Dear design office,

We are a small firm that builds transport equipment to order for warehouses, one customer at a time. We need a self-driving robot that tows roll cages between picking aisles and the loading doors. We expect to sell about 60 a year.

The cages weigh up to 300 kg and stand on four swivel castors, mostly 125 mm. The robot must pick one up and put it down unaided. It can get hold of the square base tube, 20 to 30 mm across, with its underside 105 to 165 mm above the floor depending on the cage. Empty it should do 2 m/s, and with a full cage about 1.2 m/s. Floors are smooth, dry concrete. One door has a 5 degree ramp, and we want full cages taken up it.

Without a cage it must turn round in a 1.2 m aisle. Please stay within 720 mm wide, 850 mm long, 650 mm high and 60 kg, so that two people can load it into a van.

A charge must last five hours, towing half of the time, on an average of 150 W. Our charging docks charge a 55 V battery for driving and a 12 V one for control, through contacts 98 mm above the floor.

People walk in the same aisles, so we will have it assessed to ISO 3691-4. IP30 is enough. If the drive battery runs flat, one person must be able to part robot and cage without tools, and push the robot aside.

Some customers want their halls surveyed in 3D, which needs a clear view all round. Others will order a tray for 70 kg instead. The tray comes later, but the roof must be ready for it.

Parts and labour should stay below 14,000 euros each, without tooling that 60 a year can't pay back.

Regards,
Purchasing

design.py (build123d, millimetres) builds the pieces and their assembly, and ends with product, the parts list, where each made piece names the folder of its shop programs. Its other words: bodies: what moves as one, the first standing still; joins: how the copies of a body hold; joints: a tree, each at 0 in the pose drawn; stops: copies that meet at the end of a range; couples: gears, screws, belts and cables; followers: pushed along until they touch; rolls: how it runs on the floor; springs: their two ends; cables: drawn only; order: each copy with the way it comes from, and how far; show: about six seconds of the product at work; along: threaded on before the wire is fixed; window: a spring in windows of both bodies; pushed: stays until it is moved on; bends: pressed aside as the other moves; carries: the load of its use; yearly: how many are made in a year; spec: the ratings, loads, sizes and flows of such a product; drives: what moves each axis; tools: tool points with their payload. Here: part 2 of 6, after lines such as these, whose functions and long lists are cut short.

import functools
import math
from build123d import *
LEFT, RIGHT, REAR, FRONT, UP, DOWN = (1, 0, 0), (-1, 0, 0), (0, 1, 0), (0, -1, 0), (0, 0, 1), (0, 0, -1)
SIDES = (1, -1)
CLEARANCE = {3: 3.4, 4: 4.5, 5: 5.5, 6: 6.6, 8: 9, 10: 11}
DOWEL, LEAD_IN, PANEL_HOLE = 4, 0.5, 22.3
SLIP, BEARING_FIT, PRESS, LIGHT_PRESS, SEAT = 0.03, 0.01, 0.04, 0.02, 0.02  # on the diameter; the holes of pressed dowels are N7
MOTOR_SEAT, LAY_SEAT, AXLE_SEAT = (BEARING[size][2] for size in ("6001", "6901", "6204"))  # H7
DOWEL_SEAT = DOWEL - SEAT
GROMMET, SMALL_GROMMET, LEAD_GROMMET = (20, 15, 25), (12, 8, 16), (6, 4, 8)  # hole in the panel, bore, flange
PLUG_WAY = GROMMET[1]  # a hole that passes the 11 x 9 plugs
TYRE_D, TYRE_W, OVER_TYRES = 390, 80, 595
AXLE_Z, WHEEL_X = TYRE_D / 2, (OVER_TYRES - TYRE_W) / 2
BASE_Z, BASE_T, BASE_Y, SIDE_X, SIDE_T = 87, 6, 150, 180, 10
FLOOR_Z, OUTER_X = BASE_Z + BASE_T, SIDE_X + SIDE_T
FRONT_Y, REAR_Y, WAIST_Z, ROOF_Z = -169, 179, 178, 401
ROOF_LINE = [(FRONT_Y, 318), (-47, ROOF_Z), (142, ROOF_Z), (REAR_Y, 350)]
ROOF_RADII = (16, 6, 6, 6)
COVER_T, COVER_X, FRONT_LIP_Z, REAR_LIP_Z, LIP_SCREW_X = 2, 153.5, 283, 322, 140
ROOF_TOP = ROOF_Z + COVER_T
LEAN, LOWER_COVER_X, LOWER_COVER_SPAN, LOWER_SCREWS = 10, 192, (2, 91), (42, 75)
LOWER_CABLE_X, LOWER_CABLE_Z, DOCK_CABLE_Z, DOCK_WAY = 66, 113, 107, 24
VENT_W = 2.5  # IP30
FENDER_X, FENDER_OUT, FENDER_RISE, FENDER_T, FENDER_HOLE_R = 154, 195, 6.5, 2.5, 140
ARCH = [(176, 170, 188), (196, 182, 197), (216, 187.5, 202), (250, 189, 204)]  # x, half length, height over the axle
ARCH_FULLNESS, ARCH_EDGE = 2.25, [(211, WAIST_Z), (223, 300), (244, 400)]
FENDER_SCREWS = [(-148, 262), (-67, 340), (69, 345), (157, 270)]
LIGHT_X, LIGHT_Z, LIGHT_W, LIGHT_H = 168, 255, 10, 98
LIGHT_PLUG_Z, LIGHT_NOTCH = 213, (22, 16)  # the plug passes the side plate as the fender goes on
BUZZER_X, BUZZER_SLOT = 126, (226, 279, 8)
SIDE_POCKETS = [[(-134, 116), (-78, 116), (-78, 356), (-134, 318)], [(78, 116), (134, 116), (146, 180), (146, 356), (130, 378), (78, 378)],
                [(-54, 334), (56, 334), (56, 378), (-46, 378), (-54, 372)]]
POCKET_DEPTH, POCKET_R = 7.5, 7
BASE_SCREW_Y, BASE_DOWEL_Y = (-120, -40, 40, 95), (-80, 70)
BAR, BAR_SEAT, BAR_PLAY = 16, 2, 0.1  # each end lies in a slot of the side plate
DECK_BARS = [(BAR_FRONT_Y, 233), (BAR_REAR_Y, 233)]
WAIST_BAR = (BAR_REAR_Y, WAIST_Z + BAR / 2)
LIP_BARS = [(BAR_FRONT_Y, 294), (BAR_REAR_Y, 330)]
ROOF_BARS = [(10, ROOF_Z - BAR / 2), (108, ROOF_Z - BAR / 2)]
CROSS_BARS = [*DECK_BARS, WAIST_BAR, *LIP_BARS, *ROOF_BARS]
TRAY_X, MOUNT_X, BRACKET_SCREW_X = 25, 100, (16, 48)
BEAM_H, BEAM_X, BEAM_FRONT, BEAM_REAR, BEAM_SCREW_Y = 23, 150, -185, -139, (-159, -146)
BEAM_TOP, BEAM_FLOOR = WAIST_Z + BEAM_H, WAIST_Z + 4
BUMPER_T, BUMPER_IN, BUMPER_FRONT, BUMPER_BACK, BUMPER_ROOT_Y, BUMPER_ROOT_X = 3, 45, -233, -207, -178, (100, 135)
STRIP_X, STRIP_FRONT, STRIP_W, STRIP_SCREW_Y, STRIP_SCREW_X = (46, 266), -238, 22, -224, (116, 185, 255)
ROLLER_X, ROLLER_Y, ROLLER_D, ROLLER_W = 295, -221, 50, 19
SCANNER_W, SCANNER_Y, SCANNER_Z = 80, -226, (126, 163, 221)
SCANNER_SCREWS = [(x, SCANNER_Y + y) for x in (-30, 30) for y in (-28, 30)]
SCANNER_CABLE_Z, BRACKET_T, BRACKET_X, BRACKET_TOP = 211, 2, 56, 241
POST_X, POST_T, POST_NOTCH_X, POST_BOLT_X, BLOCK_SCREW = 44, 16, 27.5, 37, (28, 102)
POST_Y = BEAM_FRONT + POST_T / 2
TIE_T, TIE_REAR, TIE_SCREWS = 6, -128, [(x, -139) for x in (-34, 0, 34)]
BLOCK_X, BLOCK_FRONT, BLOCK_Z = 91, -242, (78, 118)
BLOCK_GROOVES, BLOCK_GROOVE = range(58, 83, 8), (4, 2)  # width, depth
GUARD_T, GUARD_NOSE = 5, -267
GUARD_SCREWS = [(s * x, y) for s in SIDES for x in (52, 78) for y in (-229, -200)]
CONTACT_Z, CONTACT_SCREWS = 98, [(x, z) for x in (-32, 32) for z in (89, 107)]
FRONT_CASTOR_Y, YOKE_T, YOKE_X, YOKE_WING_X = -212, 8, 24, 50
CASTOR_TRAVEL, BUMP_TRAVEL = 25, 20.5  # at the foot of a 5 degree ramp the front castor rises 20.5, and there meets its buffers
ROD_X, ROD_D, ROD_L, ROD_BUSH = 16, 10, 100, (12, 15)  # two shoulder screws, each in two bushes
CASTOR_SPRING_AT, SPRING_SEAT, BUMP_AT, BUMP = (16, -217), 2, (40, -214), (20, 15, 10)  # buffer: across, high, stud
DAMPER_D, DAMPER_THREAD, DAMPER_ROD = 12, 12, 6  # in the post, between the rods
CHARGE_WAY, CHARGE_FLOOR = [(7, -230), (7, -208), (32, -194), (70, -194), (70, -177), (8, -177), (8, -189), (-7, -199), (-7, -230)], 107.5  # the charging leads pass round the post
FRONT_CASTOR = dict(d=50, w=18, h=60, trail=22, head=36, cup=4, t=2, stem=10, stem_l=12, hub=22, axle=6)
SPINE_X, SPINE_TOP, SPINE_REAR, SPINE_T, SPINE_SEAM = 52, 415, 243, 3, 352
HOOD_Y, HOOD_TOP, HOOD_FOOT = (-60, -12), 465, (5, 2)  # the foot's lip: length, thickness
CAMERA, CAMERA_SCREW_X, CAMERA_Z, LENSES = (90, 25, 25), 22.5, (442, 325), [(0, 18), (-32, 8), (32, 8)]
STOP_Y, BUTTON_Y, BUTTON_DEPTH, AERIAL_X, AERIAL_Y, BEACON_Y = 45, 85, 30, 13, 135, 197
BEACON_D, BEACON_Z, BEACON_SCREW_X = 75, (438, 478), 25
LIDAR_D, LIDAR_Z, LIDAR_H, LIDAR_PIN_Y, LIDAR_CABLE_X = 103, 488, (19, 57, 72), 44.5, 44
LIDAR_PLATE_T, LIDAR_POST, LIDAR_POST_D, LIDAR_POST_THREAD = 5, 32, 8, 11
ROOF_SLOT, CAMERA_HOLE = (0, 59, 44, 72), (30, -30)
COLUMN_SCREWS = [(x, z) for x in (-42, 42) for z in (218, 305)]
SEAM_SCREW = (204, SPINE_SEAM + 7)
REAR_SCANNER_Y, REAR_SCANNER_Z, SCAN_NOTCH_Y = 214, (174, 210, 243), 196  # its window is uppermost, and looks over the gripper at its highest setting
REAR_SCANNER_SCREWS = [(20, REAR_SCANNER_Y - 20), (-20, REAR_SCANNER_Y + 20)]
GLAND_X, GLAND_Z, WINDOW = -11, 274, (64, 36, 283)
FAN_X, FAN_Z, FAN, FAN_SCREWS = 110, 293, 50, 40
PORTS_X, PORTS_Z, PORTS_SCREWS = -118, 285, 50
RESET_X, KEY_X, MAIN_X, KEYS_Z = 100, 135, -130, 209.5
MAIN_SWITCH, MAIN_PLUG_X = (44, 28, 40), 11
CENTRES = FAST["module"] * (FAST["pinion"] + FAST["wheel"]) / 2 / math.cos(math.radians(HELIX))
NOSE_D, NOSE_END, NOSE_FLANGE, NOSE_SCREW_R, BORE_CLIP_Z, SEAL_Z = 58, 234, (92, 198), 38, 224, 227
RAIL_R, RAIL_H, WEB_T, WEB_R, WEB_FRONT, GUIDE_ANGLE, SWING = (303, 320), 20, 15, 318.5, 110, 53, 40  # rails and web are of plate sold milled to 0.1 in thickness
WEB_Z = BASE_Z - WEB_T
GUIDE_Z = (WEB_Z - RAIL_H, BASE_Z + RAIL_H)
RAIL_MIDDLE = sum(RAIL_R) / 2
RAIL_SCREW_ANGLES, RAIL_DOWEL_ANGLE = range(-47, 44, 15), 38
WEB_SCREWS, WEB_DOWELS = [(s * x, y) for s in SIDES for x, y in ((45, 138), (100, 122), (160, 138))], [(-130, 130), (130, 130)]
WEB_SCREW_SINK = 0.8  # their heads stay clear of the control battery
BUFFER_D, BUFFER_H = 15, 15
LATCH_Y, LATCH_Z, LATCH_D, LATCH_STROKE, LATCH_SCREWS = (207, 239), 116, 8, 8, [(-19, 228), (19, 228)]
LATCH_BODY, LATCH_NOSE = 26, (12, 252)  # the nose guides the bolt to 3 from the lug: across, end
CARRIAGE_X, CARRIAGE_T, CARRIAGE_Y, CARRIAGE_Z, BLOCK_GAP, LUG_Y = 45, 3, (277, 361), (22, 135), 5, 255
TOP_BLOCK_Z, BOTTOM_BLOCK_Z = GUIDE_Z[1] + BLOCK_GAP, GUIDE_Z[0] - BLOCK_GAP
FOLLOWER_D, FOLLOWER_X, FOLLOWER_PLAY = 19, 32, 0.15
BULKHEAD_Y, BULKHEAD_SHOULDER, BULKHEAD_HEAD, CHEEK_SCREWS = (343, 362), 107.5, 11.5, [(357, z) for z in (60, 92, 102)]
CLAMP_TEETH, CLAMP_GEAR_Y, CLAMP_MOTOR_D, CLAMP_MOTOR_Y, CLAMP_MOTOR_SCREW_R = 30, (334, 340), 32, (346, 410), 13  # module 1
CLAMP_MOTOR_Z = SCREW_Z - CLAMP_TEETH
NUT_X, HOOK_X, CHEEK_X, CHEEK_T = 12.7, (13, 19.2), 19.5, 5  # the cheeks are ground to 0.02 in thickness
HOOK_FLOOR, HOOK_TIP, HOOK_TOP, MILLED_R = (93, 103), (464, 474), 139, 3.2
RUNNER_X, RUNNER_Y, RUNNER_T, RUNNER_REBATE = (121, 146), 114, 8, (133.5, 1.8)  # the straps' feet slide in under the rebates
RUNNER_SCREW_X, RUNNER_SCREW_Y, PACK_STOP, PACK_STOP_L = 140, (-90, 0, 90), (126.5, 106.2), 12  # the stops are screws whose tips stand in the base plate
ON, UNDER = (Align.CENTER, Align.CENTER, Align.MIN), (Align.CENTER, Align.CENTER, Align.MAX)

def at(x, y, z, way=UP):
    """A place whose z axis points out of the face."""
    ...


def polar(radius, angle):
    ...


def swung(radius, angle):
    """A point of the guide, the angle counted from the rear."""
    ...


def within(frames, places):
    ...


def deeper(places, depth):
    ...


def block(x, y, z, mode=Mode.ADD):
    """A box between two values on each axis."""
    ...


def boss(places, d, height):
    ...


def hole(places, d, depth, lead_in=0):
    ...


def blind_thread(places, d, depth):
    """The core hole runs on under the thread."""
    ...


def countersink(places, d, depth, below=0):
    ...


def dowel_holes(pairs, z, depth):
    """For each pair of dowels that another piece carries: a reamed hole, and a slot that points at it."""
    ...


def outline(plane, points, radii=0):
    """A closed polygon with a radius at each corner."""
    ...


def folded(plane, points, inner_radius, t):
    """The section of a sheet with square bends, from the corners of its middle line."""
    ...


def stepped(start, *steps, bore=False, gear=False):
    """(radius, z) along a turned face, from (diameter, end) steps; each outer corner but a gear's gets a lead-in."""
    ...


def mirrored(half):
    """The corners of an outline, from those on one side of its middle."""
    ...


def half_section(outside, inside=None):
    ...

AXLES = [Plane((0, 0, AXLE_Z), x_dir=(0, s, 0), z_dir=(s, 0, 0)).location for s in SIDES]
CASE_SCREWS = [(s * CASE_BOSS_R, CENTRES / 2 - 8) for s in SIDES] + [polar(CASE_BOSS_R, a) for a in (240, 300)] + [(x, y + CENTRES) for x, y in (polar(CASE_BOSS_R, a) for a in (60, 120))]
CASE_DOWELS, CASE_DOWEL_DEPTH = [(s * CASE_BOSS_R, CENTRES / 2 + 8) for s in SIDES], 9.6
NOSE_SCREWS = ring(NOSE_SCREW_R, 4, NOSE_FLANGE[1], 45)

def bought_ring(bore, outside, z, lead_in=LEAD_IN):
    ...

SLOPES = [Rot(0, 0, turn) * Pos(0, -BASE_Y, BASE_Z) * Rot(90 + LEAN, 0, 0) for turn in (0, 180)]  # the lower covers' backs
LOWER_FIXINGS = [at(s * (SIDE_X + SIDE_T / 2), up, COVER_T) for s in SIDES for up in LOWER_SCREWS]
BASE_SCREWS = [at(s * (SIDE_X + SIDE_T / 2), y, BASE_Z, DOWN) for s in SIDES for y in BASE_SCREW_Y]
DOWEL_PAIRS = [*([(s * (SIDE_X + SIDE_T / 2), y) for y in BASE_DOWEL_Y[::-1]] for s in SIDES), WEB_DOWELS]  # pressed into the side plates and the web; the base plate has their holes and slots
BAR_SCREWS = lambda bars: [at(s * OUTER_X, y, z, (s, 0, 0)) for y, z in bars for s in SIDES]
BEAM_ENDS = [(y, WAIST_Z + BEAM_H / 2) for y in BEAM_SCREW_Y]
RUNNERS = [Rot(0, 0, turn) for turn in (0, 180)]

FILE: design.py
RUNNER_SCREWS = [at(RUNNER_SCREW_X, y, FLOOR_Z + RUNNER_T) for y in RUNNER_SCREW_Y]
PACK_STOPS = [[at(s * PACK_STOP[0], end * PACK_STOP[1], FLOOR_Z + RUNNER_T) for s in SIDES] for end in SIDES]  # with the two thumb screws in front out, the packs slide out
POST_SCREWS = [at(s * POST_BOLT_X, POST_Y, BEAM_TOP) for s in SIDES]  # with the scanner off and these two out, the nose comes away to the front
TIE_FIXINGS = [at(*p, BASE_Z - TIE_T, DOWN) for p in TIE_SCREWS]
BLOCK_SCREWS = [at(s * BLOCK_SCREW[0], BEAM_FRONT + POST_T, BLOCK_SCREW[1], REAR) for s in SIDES]
YOKE_TOP = FRONT_CASTOR["h"] + YOKE_T
RODS, ROD_TOP = [at(s * ROD_X, POST_Y, YOKE_TOP) for s in SIDES], YOKE_TOP + ROD_L
CASTOR_SPRINGS = [at(s * CASTOR_SPRING_AT[0], CASTOR_SPRING_AT[1], YOKE_TOP - SPRING_SEAT) for s in SIDES]
CASTOR_SPRING = dict(wire=1.3, outer=12, active_coils=13, free_length=65, fitted_length=BLOCK_Z[1] - YOKE_TOP + SPRING_SEAT)  # the two give 48 N, and 123 N at the buffers
BUMPS = [at(s * BUMP_AT[0], BUMP_AT[1], YOKE_TOP + BUMP_TRAVEL + BUMP[1], DOWN) for s in SIDES]
YOKE_ROOM_Z = YOKE_TOP + CASTOR_TRAVEL + 0.5
DAMPER_AT = at(0, POST_Y, YOKE_TOP + CASTOR_TRAVEL + 3)
# Nose dive: the robot's weight and the springs' preload hold 28 N m, more than a ramped stop asks (2 m/s2, 21 N m). Skidding on its brakes it asks about 42 N m for 0.5 s, of which the damper takes 11:
# the nose sinks 7, or 2 degrees, and the hook rises 17 of its 25. A cart that pushes with 180 N sinks it by 4. Standing at the foot of a 5 degree ramp, the tyres still carry 180 N.
BUMPER_MIDDLE = WAIST_Z + BEAM_H / 2


def lean_y(z):
    return BASE_Y + (z - BASE_Z) * math.tan(math.radians(LEAN))


def bumper_screws(xs, y):
    return [at(s * x, y, BUMPER_MIDDLE + up * (BEAM_H / 2 + BUMPER_T), (0, 0, up)) for s in SIDES for up in SIDES for x in xs]


def body_line(x, out=0, low=WAIST_Z):
    """The body's side view, so far outside the line under the covers."""
    with BuildSketch(Plane.YZ.offset(x)) as sketch:
        add(outline(Plane.XY, [(FRONT_Y, 0), *ROOF_LINE, (REAR_Y, 0)], [0, *ROOF_RADII, 0]))
        if out:
            offset(amount=out)
        with Locations((0, low)):
            Rectangle(1000, 500, align=(Align.CENTER, Align.MAX), mode=Mode.SUBTRACT)
    return sketch.sketch


def make_base_plate():
    with BuildPart() as plate:
        block((-LOWER_COVER_X, LOWER_COVER_X), (-BASE_Y, BASE_Y), (BASE_Z, FLOOR_Z))
        fillet(plate.edges().filter_by(Axis.Z), 2)
        countersink(BASE_SCREWS, 5, BASE_T)
        countersink([at(*p, FLOOR_Z) for p in WEB_SCREWS], 6, BASE_T, WEB_SCREW_SINK)
        dowel_holes(DOWEL_PAIRS, FLOOR_Z, BASE_T)
        hole(within(RUNNERS, deeper(RUNNER_SCREWS, RUNNER_T)), 5, BASE_T)
        hole(deeper(PACK_STOPS[0] + PACK_STOPS[1], RUNNER_T), CLEARANCE[5], BASE_T)
        hole(deeper(TIE_FIXINGS, TIE_T), 6, BASE_T)
    return plate.part


def bar_slot(x, y, z):
    """Open to the nearest edge of the side plate, with a flared mouth; it keeps the bar square."""
    half, mouth = (BAR + BAR_PLAY) / 2, BAR / 2 - 1
    turn = 0 if z + BAR > ROOF_Z else math.copysign(90, -y)
    line = mirrored([(half, -half - MILLED_R), (half, mouth), (half + 1.5, mouth + 5), (half + 1.5, mouth + 9)])
    return outline(Plane.YZ.offset(x) * Pos(y, z) * Rot(0, 0, turn), line, [MILLED_R, 0, 0, MILLED_R, MILLED_R, 0, 0, MILLED_R])


def side_plate(s):  # also the cover of the gear case
    axle, low = AXLES[s < 0], [(lean_y(WAIST_Z), WAIST_Z), (lean_y(FLOOR_Z), FLOOR_Z)]
    line = [(FRONT_Y, WAIST_Z), *ROOF_LINE, (REAR_Y, WAIST_Z), *low, *[(-y, z) for y, z in low[::-1]]]
    inner, mine = Plane.YZ.offset(s * SIDE_X), lambda places: [p for p in places if p.position.X * s > 0]
    with BuildPart() as plate:
        extrude(outline(inner, line, [0, *ROOF_RADII, 0, 0, 0, 0, 0]), amount=SIDE_T, dir=(s, 0, 0))
        for pocket in SIDE_POCKETS:
            extrude(outline(inner, pocket, POCKET_R), amount=POCKET_DEPTH, dir=(s, 0, 0), mode=Mode.SUBTRACT)
        for bar in CROSS_BARS:
            extrude(bar_slot(s * SIDE_X, *bar), amount=BAR_SEAT, dir=(s, 0, 0), mode=Mode.SUBTRACT)
        with BuildSketch(inner):
            with Locations((FRONT_Y, LIGHT_PLUG_Z)):
                RectangleRounded(2 * LIGHT_NOTCH[0], LIGHT_NOTCH[1], 4)
        extrude(amount=s * SIDE_T, mode=Mode.SUBTRACT)
        hole([axle * at(0, 0, SIDE_X, DOWN)], NOSE_D, SIDE_T)
        hole([axle * at(0, CENTRES, SIDE_X, DOWN)], LAY_SEAT - SEAT, 6, LEAD_IN)  # layshaft bearing 6901
        hole([axle * at(0, CENTRES, SIDE_X, DOWN)], 20, 7)
        hole(within([axle], deeper(NOSE_SCREWS, NOSE_FLANGE[1] - OUTER_X)), 6, SIDE_T)
        hole([axle * at(*p, OUTER_X) for p in CASE_SCREWS], CLEARANCE[5], SIDE_T)
        hole([axle * at(*p, SIDE_X, DOWN) for p in CASE_DOWELS], DOWEL_SEAT, 8)
        countersink(mine(BAR_SCREWS(CROSS_BARS + BEAM_ENDS)), 5, SIDE_T)
        hole(mine(BAR_SCREWS(FENDER_SCREWS)), 4, SIDE_T)
        blind_thread(mine(deeper(BASE_SCREWS, BASE_T)), 5, 16)
        hole([at(s * (SIDE_X + SIDE_T / 2), y, FLOOR_Z, DOWN) for y in BASE_DOWEL_Y], DOWEL_SEAT, 7.5)
        blind_thread(mine(within(SLOPES, deeper(LOWER_FIXINGS, COVER_T))), 4, 10)
    return plate.part


def make_left_side_plate():
    return side_plate(1)


def make_right_side_plate():
    return side_plate(-1)


def make_cross_bar():  # one hole pattern serves all seven places
    end = SIDE_X + BAR_SEAT - BAR_PLAY / 2
    with BuildPart() as bar:
        Box(2 * end, BAR, BAR)
        blind_thread([at(s * end, 0, 0, (s, 0, 0)) for s in SIDES], 5, 19)
        hole([at(s * x, BAR / 2, 0, REAR) for s in SIDES for x in (*BRACKET_SCREW_X, LIP_SCREW_X)], 4, BAR)
        hole([at(s * TRAY_X, 0, BAR / 2) for s in SIDES], 5, BAR)
        hole([at(s * MOUNT_X, 0, BAR / 2) for s in SIDES], 4, BAR)
    return bar.part


def make_bumper_beam():
    half = [(SIDE_X, BEAM_REAR), (SIDE_X, FRONT_Y + 1), (BEAM_X, FRONT_Y + 1), (BEAM_X, BEAM_FRONT), (POST_NOTCH_X, BEAM_FRONT), (POST_NOTCH_X, FRONT_Y + 1)]
    radii = [0, 0, 7, 3, 1, 6.5]
    with BuildPart() as beam:
        extrude(outline(Plane.XY.offset(WAIST_Z), mirrored(half), radii + radii[::-1]), amount=BEAM_H, dir=UP)
        with BuildSketch(Plane.XY.offset(BEAM_TOP)):
            with Locations(*[(x, BEAM_REAR - 13.5) for x in (-104, 0, 104)]):
                RectangleRounded(98, 19, 7)
        extrude(amount=BEAM_FLOOR - BEAM_TOP, mode=Mode.SUBTRACT)
        blind_thread(deeper(BAR_SCREWS(BEAM_ENDS), SIDE_T), 5, 17)
        hole([at(s * x, BUMPER_ROOT_Y, BEAM_TOP) for s in SIDES for x in BUMPER_ROOT_X], 5, BEAM_H)
        hole(POST_SCREWS, CLEARANCE[6], BEAM_H)
    return beam.part


def make_nose_post():
    """Held at both ends, between bumper beam and tie plate. The guide rods' heads rest in its upper notch, and the yoke stops in the lower."""
    low = YOKE_TOP + CASTOR_TRAVEL
    half = [(POST_NOTCH_X, low), (POST_NOTCH_X, BASE_Z), (POST_X, BASE_Z), (POST_X, WAIST_Z), (POST_NOTCH_X, WAIST_Z), (POST_NOTCH_X, ROD_TOP)]
    with BuildPart() as post:
        extrude(outline(Plane.XZ.offset(-BEAM_FRONT), mirrored(half), [MILLED_R, 0, 0, 0, 0, MILLED_R] * 2), amount=POST_T, dir=REAR)
        hole(deeper(POST_SCREWS, BEAM_H), CLEARANCE[6], WAIST_Z - BASE_Z)
        hole(deeper(RODS, -ROD_L), ROD_BUSH[0], ROD_TOP - low, LEAD_IN)
        hole(BLOCK_SCREWS, CLEARANCE[6], POST_T)
        hole([at(0, POST_Y, ROD_TOP)], DAMPER_D, DAMPER_THREAD + 2)  # M12 x 1
        hole([at(0, POST_Y, low, DOWN)], DAMPER_D + 0.5, ROD_TOP - low - DAMPER_THREAD)
    return post.part


def make_tie_plate():
    half = [(POST_X, TIE_REAR), (POST_X, BEAM_FRONT + 0.5), (POST_NOTCH_X, BEAM_FRONT + 0.5), (POST_NOTCH_X, POST_Y + 13)]
    with BuildPart() as plate:
        extrude(outline(Plane.XY.offset(BASE_Z), mirrored(half), [5, 2, 2, 4, 4, 2, 2, 5]), amount=TIE_T, dir=DOWN)
        hole(deeper(POST_SCREWS, BEAM_TOP - BASE_Z), 6, TIE_T)
        countersink(TIE_FIXINGS, 6, TIE_T)
    return plate.part


def yoke_room():
    half = [(YOKE_X + 1, BEAM_FRONT + 5), (YOKE_WING_X + 2, BUMP_AT[1] + 12.5), (YOKE_WING_X + 2, BUMP_AT[1] - 12.5), (13, FRONT_CASTOR_Y - 20)]
    return outline(Plane.XY.offset(BLOCK_Z[0]), mirrored(half), 5.5)


def block_plan():
    return outline(Plane.XY.offset(BLOCK_Z[0]), mirrored([(BLOCK_X, BLOCK_FRONT), (BLOCK_X, BEAM_FRONT)]), 4)


def charge_way():
    return outline(Plane.XY.offset(BLOCK_Z[1]), CHARGE_WAY, [4.2, 4, 20, 4.2, 4.2, 4.2, 4, 8, 4.2])


def make_contact_block():
    (low, top), (wide, deep) = BLOCK_Z, BLOCK_GROOVE
    with BuildPart() as part:
        extrude(block_plan(), amount=top - low, dir=UP)
        for x in [s * x for s in SIDES for x in BLOCK_GROOVES]:
            block((x - wide / 2, x + wide / 2), (BLOCK_FRONT, BLOCK_FRONT + deep), BLOCK_Z, Mode.SUBTRACT)
        extrude(yoke_room(), amount=YOKE_ROOM_Z - low, dir=UP, mode=Mode.SUBTRACT)
        hole([at(0, FRONT_CASTOR_Y, YOKE_ROOM_Z, DOWN)], 12, FRONT_CASTOR["stem_l"] - YOKE_T + 0.5)
        hole(deeper(CASTOR_SPRINGS, -CASTOR_SPRING["fitted_length"]), CASTOR_SPRING["outer"] + 1, top - low)
        hole(deeper(BUMPS, -BUMP[1]), BUMP[0] + 2, BUMP[1])
        hole(BUMPS, 6, BUMP[1])
        blind_thread([at(*p, top) for p in GUARD_SCREWS], 5, 13)
        blind_thread(deeper(BLOCK_SCREWS, POST_T), 6, 16)
        blind_thread([at(x, BLOCK_FRONT, z, FRONT) for x, z in CONTACT_SCREWS], 3, 8)
        hole([at(0, BLOCK_FRONT, DOCK_CABLE_Z, FRONT)], PLUG_WAY, DOCK_WAY)
        extrude(charge_way(), amount=top - CHARGE_FLOOR, dir=DOWN, mode=Mode.SUBTRACT)
    return part.part


def make_guard_plate():
    with BuildPart() as plate:
        with BuildSketch(Plane.XY.offset(BLOCK_Z[1])) as sketch:
            with Locations((0, (BLOCK_FRONT + BEAM_FRONT) / 2)):
                RectangleRounded(2 * BLOCK_X, BEAM_FRONT - BLOCK_FRONT, 4)
            with Locations((0, GUARD_NOSE + SCANNER_W / 2)):
                Circle(SCANNER_W / 2)
            fillet([v for v in sketch.vertices() if abs(v.Y - BLOCK_FRONT) < 0.01 and abs(v.X) < SCANNER_W], 8)
        extrude(amount=GUARD_T)
        countersink([at(*p, BLOCK_Z[1] + GUARD_T) for p in GUARD_SCREWS], 5, GUARD_T)
    return plate.part


def make_castor_yoke():
    half = [(YOKE_X, POST_Y + 10), (YOKE_X, BEAM_FRONT - 2), (YOKE_WING_X, BUMP_AT[1] + 11), (YOKE_WING_X, BUMP_AT[1] - 11), (12, FRONT_CASTOR_Y - 19)]
    with BuildPart() as yoke:
        extrude(outline(Plane.XY.offset(YOKE_TOP), mirrored(half), 5), amount=YOKE_T, dir=DOWN)
        hole([at(0, FRONT_CASTOR_Y, YOKE_TOP)], FRONT_CASTOR["stem"], YOKE_T)
        hole(RODS, 8, YOKE_T)
        hole([at(0, POST_Y, YOKE_TOP)], CLEARANCE[4], YOKE_T)
        hole(deeper(CASTOR_SPRINGS, -SPRING_SEAT), CASTOR_SPRING["outer"] + 0.5, SPRING_SEAT)
    return yoke.part


def coil(spring):
    return bought_ring(spring["outer"] - 2 * spring["wire"], spring["outer"], (0, spring["fitted_length"]), 0)


def make_castor_spring():
    return coil(CASTOR_SPRING)


def make_guide_rod():  # ISO 7379
    with BuildPart() as rod:
        boss([at(0, 0, 0, DOWN)], 8, 13)
        boss([at(0, 0, 0)], ROD_D - SLIP, ROD_L)
        boss([at(0, 0, ROD_L)], 16, 7)
        chamfer(rod.edges().filter_by(GeomType.CIRCLE).group_by(Axis.Z)[-1], 0.7)
        key_socket(5, ROD_L + 7, 4.2)
    return rod.part


def make_damper_body():
    """Screwed into the post from above, down to its collar"""
    collar = ROD_TOP - DAMPER_AT.position.Z
    with BuildPart() as body:
        boss([at(0, 0, 0)], DAMPER_D - 1.2, collar)
        boss([at(0, 0, collar, DOWN)], DAMPER_D, DAMPER_THREAD)
        boss([at(0, 0, collar)], 15, 4)
        key_socket(5, collar + 4, 3.5)
        hole([at(0, 0, 0, DOWN)], DAMPER_ROD + 0.1, 6)
        hole([at(0, 0, 6, DOWN)], 9.1, CASTOR_TRAVEL + 9)
    return body.part


def make_damper_rod():
    foot = YOKE_TOP - DAMPER_AT.position.Z
    with BuildPart() as rod:
        boss([at(0, 0, foot)], DAMPER_ROD, 8 - foot)
        boss([at(0, 0, 7)], 9, 6)
        boss([at(0, 0, foot, DOWN)], 4, YOKE_T + 6.5)
    return rod.part


def make_castor_buffer():
    across, high, stud = BUMP
    with BuildPart() as buffer:
        boss([at(0, 0, 0)], across, high)
        fillet(buffer.edges().sort_by(Axis.Z)[-1], 2)
        boss([at(0, 0, 0, DOWN)], 6, stud)
    return buffer.part


def make_bumper_plate():
    """The upper left one; turned over it is the others."""
    root = FRONT_Y - 1
    line = [(BUMPER_IN, root), (BUMPER_IN, BUMPER_FRONT), (ROLLER_X + 11, BUMPER_FRONT), (ROLLER_X + 11, BUMPER_BACK - 3), (ROLLER_X - 20, BUMPER_BACK), (BEAM_X, BUMPER_BACK), (BEAM_X, root)]
    with BuildPart() as plate:
        extrude(outline(Plane.XY.offset(BEAM_H / 2), line, [2, 4, 11, 11, 0, 25, 2]), amount=BUMPER_T, dir=UP)
        top = BEAM_H / 2 + BUMPER_T
        hole([at(x, BUMPER_ROOT_Y, top) for x in (*BUMPER_ROOT_X, sum(BUMPER_ROOT_X) / 2)], CLEARANCE[5], BUMPER_T)  # the middle one is spare
        hole([at(x, STRIP_SCREW_Y, top) for x in STRIP_SCREW_X], CLEARANCE[4], BUMPER_T)
        hole([at(ROLLER_X, ROLLER_Y, top)], CLEARANCE[6], BUMPER_T)
    return plate.part


def make_bumper_strip():
    with BuildPart() as strip:
        block(STRIP_X, (STRIP_FRONT, STRIP_FRONT + STRIP_W), (-BEAM_H / 2, BEAM_H / 2))
        hole([at(x, STRIP_SCREW_Y, BEAM_H / 2) for x in STRIP_SCREW_X], 4, BEAM_H)
    return strip.part


def make_roller_hub():
    """A domed thread guard on each side lies in a recess of the wheel's centre."""
    face = ROLLER_W / 2 - 0.5
    half = [(3.1, BEAM_H / 2), (6, BEAM_H / 2), (6, face + 1), (11, face), (14, face - 4), (16, face - 4), (16.5, face), (18, face), (18, 4), (16, 4)]
    with BuildPart() as hub:
        revolve(outline(Plane.XZ, half + [(r, -z) for r, z in half[::-1]], [0, 0, 0, 4, 0, 0, 0, 0, 0, 0, 0, 0, 0, 0, 0, 0, 4, 0, 0, 0]))
    return hub.part


def make_roller_wheel():
    with BuildPart() as wheel:
        Cylinder(ROLLER_D / 2, ROLLER_W)
        fillet(wheel.edges().filter_by(GeomType.CIRCLE), 3)
        Cylinder(18.2, ROLLER_W, mode=Mode.SUBTRACT)
        add(bought_ring(32.1, 38, (-3.95, 3.95), 0))
    return wheel.part


BRACKET_SCREWS = [at(s * x, FRONT_Y - BRACKET_T, DECK_BARS[0][1], FRONT) for s in SIDES for x in BRACKET_SCREW_X]
BRACKET_SIDE = SCANNER_W / 2 + 1.5 * BRACKET_T + 0.3


def make_scanner_bracket():
    t, top, front, wall = BRACKET_T, SCANNER_Z[2] + BRACKET_T / 2, SCANNER_Y - SCANNER_W / 2, FRONT_Y - BRACKET_T / 2
    flat_x, back = BRACKET_SIDE - 1.5 * t, BEAM_FRONT - 1
    cheek = [(front, top + t), (front, 202), (front + 30, 186), (back, 186), (back, top + t)]
    with BuildPart() as bracket:
        extrude(folded(Plane.XZ.offset(-front), [(-BRACKET_SIDE, 180), (-BRACKET_SIDE, top), (BRACKET_SIDE, top), (BRACKET_SIDE, 180)], t, t), amount=back - front, dir=REAR)
        extrude(outline(Plane.YZ, cheek, [0, 3, 10, 3, 0]), amount=BRACKET_X, both=True, mode=Mode.INTERSECT)
        extrude(folded(Plane.YZ, [(back - 1, top), (wall, top), (wall, BRACKET_TOP)], t, t), amount=flat_x - t, both=True)
        extrude(outline(Plane.XZ.offset(-FRONT_Y), [(-BRACKET_X, top + 2.5 * t), (BRACKET_X, top + 2.5 * t), (BRACKET_X, BRACKET_TOP), (-BRACKET_X, BRACKET_TOP)], 2), amount=t, dir=FRONT)
        hole(BRACKET_SCREWS, CLEARANCE[4], t)
        hole([at(*p, top + t / 2) for p in SCANNER_SCREWS], CLEARANCE[4], t)
    return bracket.part


def display_window():
    with BuildSketch(Plane.XZ.offset(SCANNER_W / 2 - SCANNER_Y)) as sketch:
        with Locations((0, SCANNER_Z[2] - 24)):
            RectangleRounded(66, 40, 3)
    return sketch.sketch


def make_scanner_body():
    low, high = SCANNER_Z[1:]
    with BuildPart() as body:
        block((-SCANNER_W / 2, SCANNER_W / 2), (SCANNER_Y - SCANNER_W / 2, SCANNER_Y + SCANNER_W / 2), (low, high))
        fillet(body.edges().filter_by(Axis.Z), 5)
        chamfer(body.edges().group_by(Axis.Z)[0], 3)
        extrude(display_window(), amount=2, dir=REAR, mode=Mode.SUBTRACT)
        hole([at(*p, high) for p in SCANNER_SCREWS], 4, 8)
        boss([at(0, SCANNER_Y + SCANNER_W / 2, SCANNER_CABLE_Z, REAR)], 14, 6)
    return body.part


def make_scanner_display():
    with BuildPart() as display:
        extrude(display_window(), amount=2, dir=REAR)
        block((-10, 10), (SCANNER_Y - SCANNER_W / 2, SCANNER_Y - SCANNER_W / 2 + 0.6), (189, 203), Mode.SUBTRACT)
    return display.part


def make_scanner_window():
    low, high = SCANNER_Z[:2]
    with BuildPart() as window:
        revolve(outline(Plane.XZ, [(0, low), (35, low), (38, low + 3), (38, low + 8), (35, low + 9), (22, high - 5), (22, high), (0, high)]))
    return window.part


def make_dock_plate():
    with BuildPart() as plate:
        with BuildSketch(Plane.XZ.offset(-BLOCK_FRONT)):
            with Locations((0, CONTACT_Z)):
                RectangleRounded(78, 31, 3)
        extrude(amount=4)
        hole([at(x, BLOCK_FRONT - 4, z, FRONT) for x, z in CONTACT_SCREWS], CLEARANCE[3], 4)
        add(make_dock_pins(), mode=Mode.SUBTRACT)
    return plate.part


def make_dock_pins():
    with BuildPart() as pins:
        block((-21, 21), (BLOCK_FRONT - 2, BLOCK_FRONT - 1), (CONTACT_Z - 9, CONTACT_Z + 9))
        boss([at(x, BLOCK_FRONT - 1, CONTACT_Z + z, FRONT) for x in range(-16, 17, 8) for z in (-6, 6)], 4, 7)
    return pins.part


def make_castor_head(c):
    with BuildPart() as head:
        boss([at(0, 0, 0, DOWN)], c["head"], c["cup"])
        fillet(head.edges().sort_by(Axis.Z)[-1], c["cup"] / 2)
        boss([at(0, 0, 0, DOWN)], 12, c["cup"] + c["t"] + 2.4)
        boss([at(0, 0, -c["cup"] - c["t"] - 0.4, DOWN)], 17, 2)  # the king pin's riveted end
        boss([at(0, 0, 0)], c["stem"], c["stem_l"])
    return head.part


def make_castor_fork(c):
    top, axle = -c["cup"] - 0.2, Location((0, c["trail"], c["d"] / 2 - c["h"]), (0, 90, 0))
    with BuildPart() as fork:
        with BuildSketch(Plane.XY.offset(top)):
            Circle(c["head"] / 2)
            Rectangle(c["hub"] + 2 * c["t"], 0.7 * c["head"])
        extrude(amount=-c["t"])
        for s in SIDES:
            with BuildSketch(Plane.YZ.offset(s * (c["hub"] + c["t"]) / 2)):
                with Locations((0, top - c["t"] / 2)):
                    Rectangle(0.7 * c["head"], c["t"])
                with Locations((c["trail"], c["d"] / 2 - c["h"])):
                    Circle(1.3 * c["axle"])
                make_hull()
            extrude(amount=c["t"] / 2, both=True)
        with Locations(axle):
            Cylinder(0.85 * c["axle"], c["hub"] + 2 * c["t"] + 0.8 * c["axle"])
            Cylinder(0.85 * c["axle"], c["hub"], mode=Mode.SUBTRACT)
            Cylinder(c["axle"] / 2, c["hub"])
        hole([at(0, 0, top)], 12.2, c["t"])
    return fork.part


def make_castor_wheel(c):
    with BuildPart() as wheel:
        with Locations(Location((0, c["trail"], c["d"] / 2 - c["h"]), (0, 90, 0))):
            Cylinder(c["d"] / 2, c["w"])
            fillet(wheel.edges().filter_by(GeomType.CIRCLE), c["w"] / 5)
            Cylinder(0.37 * c["d"], c["w"], mode=Mode.SUBTRACT)
            Cylinder(0.37 * c["d"], c["w"] / 2)
            Cylinder(1.15 * c["axle"], c["hub"] - 0.4)
            Cylinder(c["axle"] / 2 + 0.1, c["hub"], mode=Mode.SUBTRACT)
    return wheel.part


# ---------------------------------------------------------------- covers

LIP_SCREWS = [at(s * LIP_SCREW_X, y + way * (BAR / 2 + 2 * COVER_T), z, (0, way, 0)) for (y, z), way in zip(LIP_BARS, (-1, 1)) for s in SIDES]
WAIST_SCREWS = [at(s * LIP_SCREW_X, REAR_Y, WAIST_BAR[1], REAR) for s in SIDES]
TRAY_SCREWS = [at(s * TRAY_X, y, SPINE_TOP) for y, _ in ROOF_BARS for s in SIDES]
COLUMN_FIXINGS = [at(x, REAR_Y - COVER_T, z, FRONT) for x, z in COLUMN_SCREWS]
SEAM_FIXINGS = [at(s * SPINE_X, *SEAM_SCREW, (s, 0, 0)) for s in SIDES]
FAN_FIXINGS = [at(FAN_X + x * FAN_SCREWS / 2, REAR_Y, FAN_Z + z * FAN_SCREWS / 2, REAR) for x in SIDES for z in SIDES]
PORTS_FIXINGS = [at(PORTS_X + s * PORTS_SCREWS / 2, REAR_Y, PORTS_Z, REAR) for s in SIDES]
KEYS, MAIN_AT = [at(x, REAR_Y, KEYS_Z, REAR) for x in (RESET_X, KEY_X)], at(MAIN_X, REAR_Y, KEYS_Z, REAR)
SPINE_UNDER = SPINE_TOP - SPINE_T
LIDAR_POSTS = [(x * LIDAR_POST, BEACON_Y + y * LIDAR_POST) for x in SIDES for y in SIDES]
BEACON_SCREWS = [at(s * BEACON_SCREW_X, BEACON_Y, SPINE_UNDER, DOWN) for s in SIDES]
CAMERAS = [at(0, HOOD_Y[0] + SPINE_T, CAMERA_Z[0], FRONT), at(0, SPINE_REAR - SPINE_T, CAMERA_Z[1], REAR)]
CAMERA_WALLS = (HOOD_Y[1] - HOOD_Y[0] - SPINE_T - CAMERA[2], 4)
CAMERA_SCREWS = [[camera * at(s * CAMERA_SCREW_X, 0, -CAMERA[2] - wall, DOWN) for s in SIDES] for camera, wall in zip(CAMERAS, CAMERA_WALLS)]
SHELF_UNDER, REAR_SCANNER_LEAD = REAR_SCANNER_Z[0] - 4, (-22, REAR_SCANNER_Y - 2)
LOWER_CABLE_UP = (LOWER_CABLE_Z - BASE_Z) / math.cos(math.radians(LEAN))

def make_lower_cover():
    low, high = LOWER_COVER_SPAN
    with BuildPart() as cover:
        with BuildSketch():
            with Locations((0, (low + high) / 2)):
                RectangleRounded(2 * LOWER_COVER_X, high - low, 2)
            with Locations(*[(s * x, 55) for s in SIDES for x in range(90, 141, 7)]):  # air inlet
                SlotOverall(36, VENT_W, rotation=90, mode=Mode.SUBTRACT)
        extrude(amount=COVER_T)
        hole(LOWER_FIXINGS, CLEARANCE[4], COVER_T)
        hole([at(LOWER_CABLE_X, LOWER_CABLE_UP, COVER_T)], GROMMET[0], COVER_T)
    return cover.part


def make_front_panel():
    low, high, width = BUZZER_SLOT
    with BuildPart() as panel:
        with BuildSketch(Plane.XZ.offset(-FRONT_Y)):
            with Locations((0, BEAM_TOP)):
                RectangleRounded(2 * COVER_X, LIP_BARS[0][1] + BAR / 2 - BEAM_TOP, 1, align=(Align.CENTER, Align.MIN))
            with Locations((BUZZER_X, (low + high) / 2)):
                SlotOverall(high - low, width, rotation=90, mode=Mode.SUBTRACT)
            with Locations((0, SCANNER_CABLE_Z)):  # the scanner's leads are laid in from below, in a slit grommet
                Circle(SMALL_GROMMET[0] / 2, mode=Mode.SUBTRACT)
                Rectangle(5, SCANNER_CABLE_Z - BEAM_TOP, align=(Align.CENTER, Align.MAX), mode=Mode.SUBTRACT)
        extrude(amount=-COVER_T)
        hole(deeper(BRACKET_SCREWS, BRACKET_T) + deeper(LIP_SCREWS[:2], COVER_T), CLEARANCE[4], COVER_T)
    return panel.part


def make_rear_panel():
    with BuildPart() as panel:
        with BuildSketch(Plane.XZ.offset(-REAR_Y)):
            with Locations((0, WAIST_Z)):
                RectangleRounded(2 * COVER_X, LIP_BARS[1][1] + BAR / 2 - WAIST_Z, 1, align=(Align.CENTER, Align.MIN))
            with Locations((0, WINDOW[2])):
                RectangleRounded(*WINDOW[:2], 6, mode=Mode.SUBTRACT)
            with Locations((PORTS_X, PORTS_Z)):
                RectangleRounded(38.6, 20.6, 2, mode=Mode.SUBTRACT)
            for x in range(-20, 21, 5):
                with Locations((FAN_X + x, FAN_Z)):
                    SlotOverall(2 * math.sqrt(23**2 - x**2), VENT_W, rotation=90, mode=Mode.SUBTRACT)
        extrude(amount=COVER_T)
        hole(WAIST_SCREWS + deeper(LIP_SCREWS[2:], COVER_T) + COLUMN_FIXINGS, CLEARANCE[4], COVER_T)
        hole(FAN_FIXINGS + PORTS_FIXINGS, CLEARANCE[3], COVER_T)
        hole([*KEYS, MAIN_AT], PANEL_HOLE, COVER_T)
    return panel.part


def make_top_cover():
    with BuildPart() as cover:
        extrude(body_line(0, COVER_T, FRONT_LIP_Z), amount=COVER_X, both=True)
        extrude(body_line(0), amount=COVER_X, both=True, mode=Mode.SUBTRACT)
        block((-COVER_X, COVER_X), (0, SPINE_REAR), (0, REAR_LIP_Z), Mode.SUBTRACT)
        hole(LIP_SCREWS + deeper(TRAY_SCREWS, SPINE_TOP - ROOF_TOP), CLEARANCE[4], COVER_T)
        hole(deeper(TRAY_SCREWS, SPINE_TOP - ROOF_TOP), CLEARANCE[5], COVER_T)
        hole([at(*CAMERA_HOLE, ROOF_TOP)], GROMMET[0], COVER_T)
        with BuildSketch(Plane.XY.offset(ROOF_Z)):
            with Locations(ROOF_SLOT[:2]):
                RectangleRounded(ROOF_SLOT[2], ROOF_SLOT[3] + 10, 8)
        extrude(amount=COVER_T, mode=Mode.SUBTRACT)
    return cover.part


def arch_line(x, length, height):
    turns = [math.radians(a) for a in range(0, 360, 15)]
    full = lambda v: math.copysign(abs(v) ** (2 / ARCH_FULLNESS), round(v, 9))
    points = [(x, length * full(math.sin(t)), AXLE_Z - height * full(math.cos(t))) for t in turns]
    return Face(Wire([Edge.make_spline(points, periodic=True, parameters=list(range(len(points) + 1)))]))


@functools.cache
def make_left_fender():
    fixings = [at(FENDER_OUT, y, z, LEFT) for y, z in FENDER_SCREWS]
    with BuildPart() as room:
        extrude(body_line(FENDER_X + FENDER_T, FENDER_RISE - FENDER_T, 0), amount=FENDER_OUT - FENDER_X - 2 * FENDER_T, dir=LEFT)
        fillet(room.edges().group_by(Axis.X)[-1].filter_by_position(Axis.Z, 1, 500), 3.5)
    with BuildPart() as wheel_room:
        loft([arch_line(x, length - FENDER_T, height - FENDER_T) for x, length, height in ARCH])
        split(bisect_by=Plane.YZ.offset(FENDER_OUT))
    with BuildPart() as fender:
        extrude(body_line(FENDER_X, FENDER_RISE, 0), amount=FENDER_OUT - FENDER_X, dir=LEFT)
        fillet(fender.edges().group_by(Axis.X)[-1].filter_by_position(Axis.Z, 1, 500), 6)
        fillet(fender.edges().group_by(Axis.X)[0].filter_by_position(Axis.Z, 1, 500), 3)
        loft([arch_line(*row) for row in ARCH])
        split(bisect_by=Plane.XY.offset(WAIST_Z))
        add([room.part, wheel_room.part], mode=Mode.SUBTRACT)
        extrude(body_line(FENDER_X, 0.5, 0), amount=FENDER_T, dir=LEFT, mode=Mode.SUBTRACT)
        hole([at(FENDER_OUT + 1, 0, AXLE_Z, LEFT)], 2 * FENDER_HOLE_R, 5)
        with BuildSketch(Plane.XZ):  # the arch is widest at the top
            with BuildLine():
                ThreePointArc(*ARCH_EDGE)
                Polyline(ARCH_EDGE[-1], (ARCH_EDGE[-1][0], 420), (270, 420), (270, 170), (ARCH_EDGE[0][0], 170), ARCH_EDGE[0])
            make_face()
        extrude(amount=TYRE_D, both=True, mode=Mode.SUBTRACT)
        boss(deeper(fixings, FENDER_OUT - OUTER_X), 12, FENDER_T + 1)
        hole(fixings, CLEARANCE[4], FENDER_OUT - OUTER_X)
        with BuildSketch(Plane.XZ.offset(-FRONT_Y)):
            with Locations((LIGHT_X, LIGHT_Z)):
                SlotOverall(LIGHT_H + 0.4, LIGHT_W + 0.4, rotation=90)
        extrude(amount=FENDER_RISE + 1, mode=Mode.SUBTRACT)
    return fender.part


def make_right_fender():
    with BuildPart() as fender:
        add(mirror(make_left_fender(), about=Plane.YZ, mode=Mode.PRIVATE))
    return fender.part


def make_light_bar():
    """Its lens lies flush in the fender."""
    with BuildPart() as bar:
        with BuildSketch():
            SlotOverall(LIGHT_H, LIGHT_W, rotation=90)
        extrude(amount=-FENDER_T)
        with BuildSketch(Plane.XY.offset(-FENDER_T)):
            SlotOverall(LIGHT_H + 5, LIGHT_W + 5, rotation=90)
        extrude(amount=-3)
        plugs([at(0, LIGHT_PLUG_Z - LIGHT_Z, -FENDER_T - 3, DOWN)])
    return bar.part


def lens_holes(camera):
    for x, d in LENSES:
        hole([camera * Pos(x, 0, SPINE_T)], d + 2, SPINE_T, 1)


def make_sensor_bar():
    (front, back), t, low = HOOD_Y, SPINE_T, SPINE_SEAM + 0.3
    shape = lambda d: [(front + d, low - d), (front + d, HOOD_TOP - d), (back - d, HOOD_TOP - d), (back - d, SPINE_TOP - d), (SPINE_REAR - d, SPINE_TOP - d), (SPINE_REAR - d, low - d)]
    with BuildPart() as foot:
        extrude(body_line(0, COVER_T + 0.3 + HOOD_FOOT[1]), amount=SPINE_X, both=True)
        block((-SPINE_X, SPINE_X), (front - HOOD_FOOT[0], front + t), (low, HOOD_TOP), Mode.INTERSECT)
    with BuildPart() as bar:
        extrude(outline(Plane.YZ, shape(0), [0, 5, 6, 4, 9, 0]), amount=SPINE_X, both=True)
        fillet([e for e in bar.edges() if abs(e.center().X) > SPINE_X - 0.01 and e.center().Z > low + 1], 2.5)
        add(foot.part)
        extrude(outline(Plane.YZ, shape(t), [0, 2, 3, 7, 6, 0]), amount=SPINE_X - t, both=True, mode=Mode.SUBTRACT)
        extrude(body_line(0, COVER_T + 0.3), amount=COVER_X, both=True, mode=Mode.SUBTRACT)
        boss(deeper(TRAY_SCREWS, SPINE_TOP - ROOF_TOP), 13, SPINE_UNDER - ROOF_TOP + 1)
        boss(deeper(CAMERA_SCREWS[0], CAMERA_WALLS[0]), 9, CAMERA_WALLS[0] - 1)
        hole(TRAY_SCREWS, CLEARANCE[5], SPINE_TOP - ROOF_TOP)
        hole(CAMERA_SCREWS[0], CLEARANCE[3], CAMERA_WALLS[0])
        lens_holes(CAMERAS[0])
        hole([at(0, y, SPINE_TOP) for y in (STOP_Y, BUTTON_Y)], PANEL_HOLE, t)
        hole([at(s * AERIAL_X, AERIAL_Y, SPINE_TOP) for s in SIDES], 6.5, t)
        hole([at(*p, SPINE_TOP) for p in LIDAR_POSTS] + BEACON_SCREWS + SEAM_FIXINGS, CLEARANCE[4], t)
        hole([at(0, BEACON_Y, SPINE_TOP)], 20, t)
        with BuildSketch(Plane.XY.offset(SPINE_TOP)):  # it passes the lidar's plug
            with Locations((LIDAR_CABLE_X, BEACON_Y)):
                RectangleRounded(9.6, 13, 1.5)
        extrude(amount=-t, mode=Mode.SUBTRACT)
    return bar.part


def make_rear_column():
    t, foot, (shelf, body, window) = SPINE_T, GUIDE_Z[1] + 0.5, REAR_SCANNER_Z
    across, deep = (t - SPINE_X, SPINE_X - t), (REAR_Y, SPINE_REAR - t)
    camera_back = SPINE_REAR - t - CAMERA[2]
    with BuildPart() as column:
        block((-SPINE_X, SPINE_X), (REAR_Y, SPINE_REAR), (foot, SPINE_SEAM))
        fillet(column.edges().filter_by(Axis.Z).group_by(Axis.Y)[-1], 2.5)
        block(across, deep, (foot, SPINE_SEAM), Mode.SUBTRACT)
        block(across, deep, (window + 1, window + 1 + t))
        block(across, deep, (body - t, body))
        block(across, (SCAN_NOTCH_Y - 2 * t - 10, SCAN_NOTCH_Y - t - 10), (body, window + 1))
        block(across, deep, (SHELF_UNDER, shelf))
        block(across, (camera_back - CAMERA_WALLS[1], camera_back), (CAMERA_Z[1] - 7, CAMERA_Z[1] + 7))
        for x, z in COLUMN_SCREWS:
            block((math.copysign(abs(x) - 6, x), math.copysign(SPINE_X - 1, x)), (REAR_Y, REAR_Y + 11), (z - 6, z + 6))
        for s in SIDES:  # lugs that hold the sensor bar down against a push on the lidar
            inner, top = SPINE_X - t, SEAM_SCREW[1] + 7
            lug = [(inner + 1, SPINE_SEAM - 18), (inner + 1, SPINE_SEAM), (inner, SPINE_SEAM), (inner, top - 1), (inner - 1, top), (inner - 10, top), (inner - 10, SPINE_SEAM - 7)]
            extrude(outline(Plane.XZ.offset(-SEAM_SCREW[0]), [(s * x, z) for x, z in lug][::s]), amount=6, both=True)
        with BuildSketch(Plane.YZ):  # the rear scanner looks out here
            with Locations((SPINE_REAR, (window + 1 + body) / 2)):
                SlotOverall(2 * (SPINE_REAR - SCAN_NOTCH_Y), window + 1 - body)
        extrude(amount=SPINE_X, both=True, mode=Mode.SUBTRACT)
        block((-25.5, 25.5), (REAR_Y, SPINE_REAR - t), (body - t, window + 1), Mode.SUBTRACT)
        block((-25.5, -18.5), (REAR_Y, REAR_Y + 9), (window, window + 1 + t), Mode.SUBTRACT)
        block((-SPINE_X, SPINE_X), (REAR_Y, REAR_Y + COVER_T + 0.4), (REAR_LIP_Z - 0.5, SPINE_SEAM), Mode.SUBTRACT)
        hole(deeper(COLUMN_FIXINGS, COVER_T) + deeper(SEAM_FIXINGS, t), 5, 8)
        hole([at(*p, SHELF_UNDER, DOWN) for p in REAR_SCANNER_SCREWS], CLEARANCE[3], 4)
        block((-25.5, -18.5), (REAR_Y, REAR_SCANNER_LEAD[1] + 3.5), (SHELF_UNDER, shelf), Mode.SUBTRACT)  # the scanner's lead slides in with it
        hole(CAMERA_SCREWS[1], CLEARANCE[3], CAMERA_WALLS[1])
        lens_holes(CAMERAS[1])
        hole([at(GLAND_X, SPINE_REAR, GLAND_Z, REAR)], 12.3, t)
        hole([at(0, SPINE_REAR, LATCH_Z, REAR)], LATCH_NOSE[0] + 2, t)
        block((-LATCH_NOSE[0] / 2 - 1, LATCH_NOSE[0] / 2 + 1), (SPINE_REAR - t, SPINE_REAR), (foot, LATCH_Z), Mode.SUBTRACT)
    return column.part


def make_lidar_plate():
    with BuildPart() as plate:
        boss([at(0, BEACON_Y, LIDAR_Z, DOWN)], LIDAR_D + 3, LIDAR_PLATE_T)
        countersink([at(*p, LIDAR_Z) for p in LIDAR_POSTS], 4, LIDAR_PLATE_T)
        hole([at(0, BEACON_Y, LIDAR_Z)], CLEARANCE[6], LIDAR_PLATE_T)
        hole([at(0, BEACON_Y + s * LIDAR_PIN_Y, LIDAR_Z) for s in SIDES], DOWEL_SEAT, LIDAR_PLATE_T)
        with BuildSketch(Plane.XY.offset(LIDAR_Z)):  # the lidar's lead is laid in from the rim
            with Locations((LIDAR_D / 2, BEACON_Y)):
                SlotCenterToCenter(LIDAR_D - 2 * LIDAR_CABLE_X, 8)
        extrude(amount=-LIDAR_PLATE_T, mode=Mode.SUBTRACT)
    return plate.part


LIDAR_POST_H = LIDAR_Z - LIDAR_PLATE_T - SPINE_TOP
LIDAR_POST_LINE = stepped(0, (LIDAR_POST_D, LIDAR_POST_H))


def make_lidar_post():
    with BuildPart() as post:
        revolve(half_section(LIDAR_POST_LINE))
        blind_thread([at(0, 0, 0, DOWN), at(0, 0, LIDAR_POST_H)], 4, LIDAR_POST_THREAD)
    return post.part


def make_lidar_base():
    with BuildPart() as base:
        boss([at(0, 0, 0)], LIDAR_D, LIDAR_H[0])
        chamfer(base.edges().sort_by(Axis.Z)[0], 1)
        hole([at(0, 0, 0, DOWN)], 6.35, 9)  # 1/4-20 UNC
        hole([at(0, s * LIDAR_PIN_Y, 0, DOWN) for s in SIDES], DOWEL + 0.05, 6)
    return base.part


def make_lidar_window():
    with BuildPart() as window:
        boss([at(0, 0, LIDAR_H[0])], LIDAR_D - 2, LIDAR_H[1] - LIDAR_H[0])
    return window.part


def make_lidar_cap():
    with BuildPart() as cap:
        boss([at(0, 0, LIDAR_H[1])], LIDAR_D, LIDAR_H[2] - LIDAR_H[1])
        fillet(cap.edges().sort_by(Axis.Z)[-1], 7)
    return cap.part


def make_beacon_base():
    with BuildPart() as base:
        boss([at(0, 0, SPINE_TOP)], BEACON_D, BEACON_Z[0] - SPINE_TOP)
        hole([at(s * BEACON_SCREW_X, 0, SPINE_TOP, DOWN) for s in SIDES], 4, 10)
        plugs([at(0, 0, SPINE_TOP, DOWN)])
    return base.part


def make_beacon_lens():
    low, high = BEACON_Z
    with BuildPart() as lens:
        revolve(outline(Plane.XZ, [(0, low), (BEACON_D / 2, low), (BEACON_D / 2, low + 5), (BEACON_D / 2 - 2, low + 6), (BEACON_D / 2 - 4, high), (0, high)], [0, 0, 0, 0, 7, 0]))
    return lens.part


def make_camera():
    with BuildPart() as camera:
        with BuildSketch():
            RectangleRounded(*CAMERA[:2], 9)
        extrude(amount=-CAMERA[2])
        for x, d in LENSES:
            hole([at(x, 0, 0)], d, 1.5)
            boss([at(x, 0, -1.5)], d - 3, 1)
        hole([at(s * CAMERA_SCREW_X, 0, -CAMERA[2], DOWN) for s in SIDES], 3, 7)
    return camera.part


def make_rear_scanner():
    foot, body, window = REAR_SCANNER_Z
    with BuildPart() as scanner:
        block((-25, 25), (REAR_SCANNER_Y - 25, REAR_SCANNER_Y + 25), (foot, body))
        fillet(scanner.edges().filter_by(Axis.Z), 3)
        with Locations((0, REAR_SCANNER_Y, body)):
            Cone(23, 20, window - body, align=ON)
        hole([at(*p, foot, DOWN) for p in REAR_SCANNER_SCREWS], 3, 7)
    return scanner.part


def make_stop_body():
    with BuildPart() as body:
        boss([at(0, 0, 0)], 29.5, 11)
        boss([at(0, 0, 0, DOWN)], 22, 13)
        boss([at(0, 0, 0, DOWN)], 20, 30)
        block((-8, 8), (-6, 6), (-44, -30))  # two contact blocks
        plugs([at(0, 0, -44, DOWN)])
        hole([at(0, 0, 11)], 20.2, 9)
        hole([at(0, 0, 2)], 10.2, 8)
        hole([at(0, 0, -2)], 14.4, 6)
    return body.part


def make_stop_head():
    with BuildPart() as head:
        revolve(outline(Plane.XZ, [(0, -4), (7, -4), (7, -2), (5, -2), (5, 6), (10, 6), (10, 17), (20, 22), (20, 30), (0, 31)], [0, 0, 0, 0, 0, 0, 0, 1, 3, 0]))
    return head.part


def make_power_button():
    with BuildPart() as button:
        boss([at(0, 0, 0)], 33, 7)
        chamfer(button.edges().sort_by(Axis.Z)[-1], 1.5)
        hole([at(0, 0, 7)], 23, 1.5)
        boss([at(0, 0, 0, DOWN)], 22, 13)
        boss([at(0, 0, 0, DOWN)], 19, BUTTON_DEPTH)
        plugs([at(0, 0, -BUTTON_DEPTH, DOWN)])
    return button.part


def make_panel_switch(keyed):
    with BuildPart() as switch:
        boss([at(0, 0, 0)], 28, 4)
        chamfer(switch.edges().sort_by(Axis.Z)[-1], 1)
        boss([at(0, 0, 4)], 17, 1)
        if keyed:
            block((-0.8, 0.8), (-4, 4), (0, 5), Mode.SUBTRACT)
        boss([at(0, 0, 0, DOWN)], 22, 13)
        boss([at(0, 0, 0, DOWN)], 19, BUTTON_DEPTH)
        plugs([at(0, 0, -BUTTON_DEPTH, DOWN)])
    return switch.part


def make_main_switch():
    """It goes in from behind the panel; its handle takes a padlock when it is off"""
    wide, high, deep = MAIN_SWITCH
    with BuildPart() as switch:
        block((-wide / 2, wide / 2), (-high / 2, high / 2), (-COVER_T - deep, -COVER_T))
        fillet(switch.edges().filter_by(Axis.Z), 3)
        boss([at(0, 0, -COVER_T)], 22, COVER_T + 8)
        boss([at(0, 0, 8)], 19, 3)
        block((-3, 3), (-9, 9), (11, 24))
        hole([at(3, 0, 18, LEFT)], 6, 6)
        plugs([at(s * MAIN_PLUG_X, 0, -COVER_T - deep, DOWN) for s in SIDES], 18)
    return switch.part


def make_aerial():
    """Folded forward, below the lidar's view."""
    knee = 50
    with BuildPart() as aerial:
        boss([at(0, 0, 0, DOWN)], 6, 9)
        boss([at(0, 0, 0)], 10, 10)
        boss([at(0, 0, 0)], 9, knee + 5)
        with Locations(at(0, 0, knee, FRONT)):
            Cone(4, 3.5, 72, align=ON)
        fillet(aerial.faces().sort_by(Axis.Y)[0].edges(), 3)
    return aerial.part


# ---------------------------------------------------------------- curved guide and gripper, in the robot's coordinates

GUIDE_MIDDLE = WEB_Z + WEB_T / 2
RAILS = [Pos(0, 0, GUIDE_MIDDLE) * Rot(0, turn, 0) for turn in (0, 180)]
RAIL_SCREWS = [at(*swung(RAIL_MIDDLE, a), WEB_T / 2 + RAIL_H) for a in RAIL_SCREW_ANGLES]
RAIL_DOWELS = [swung(RAIL_MIDDLE, s * RAIL_DOWEL_ANGLE) for s in SIDES]
CARRIAGE_OUT = CARRIAGE_X + CARRIAGE_T
BUFFER_ANGLE = SWING + math.degrees(math.asin((CARRIAGE_OUT + BUFFER_D / 2) / RAIL_MIDDLE))
BUFFERS = [swung(RAIL_MIDDLE, s * BUFFER_ANGLE) for s in SIDES]
FOLLOWER_R = (RAIL_R[0] - FOLLOWER_D / 2 - FOLLOWER_PLAY, RAIL_R[1] + FOLLOWER_D / 2 + FOLLOWER_PLAY)
FOLLOWER_AT = [(s * FOLLOWER_X, math.sqrt(r**2 - FOLLOWER_X**2)) for r in FOLLOWER_R for s in SIDES]
FOLLOWERS = [at(*p, z, way) for z, way in ((TOP_BLOCK_Z, DOWN), (BOTTOM_BLOCK_Z, UP)) for p in FOLLOWER_AT]
CHEEK_OUT = CHEEK_X + CHEEK_T
CLAMP_MOTOR_SCREWS = [at(x, BULKHEAD_Y[0], CLAMP_MOTOR_Z + z, FRONT) for x, z in (polar(CLAMP_MOTOR_SCREW_R, a) for a in range(45, 360, 90))]
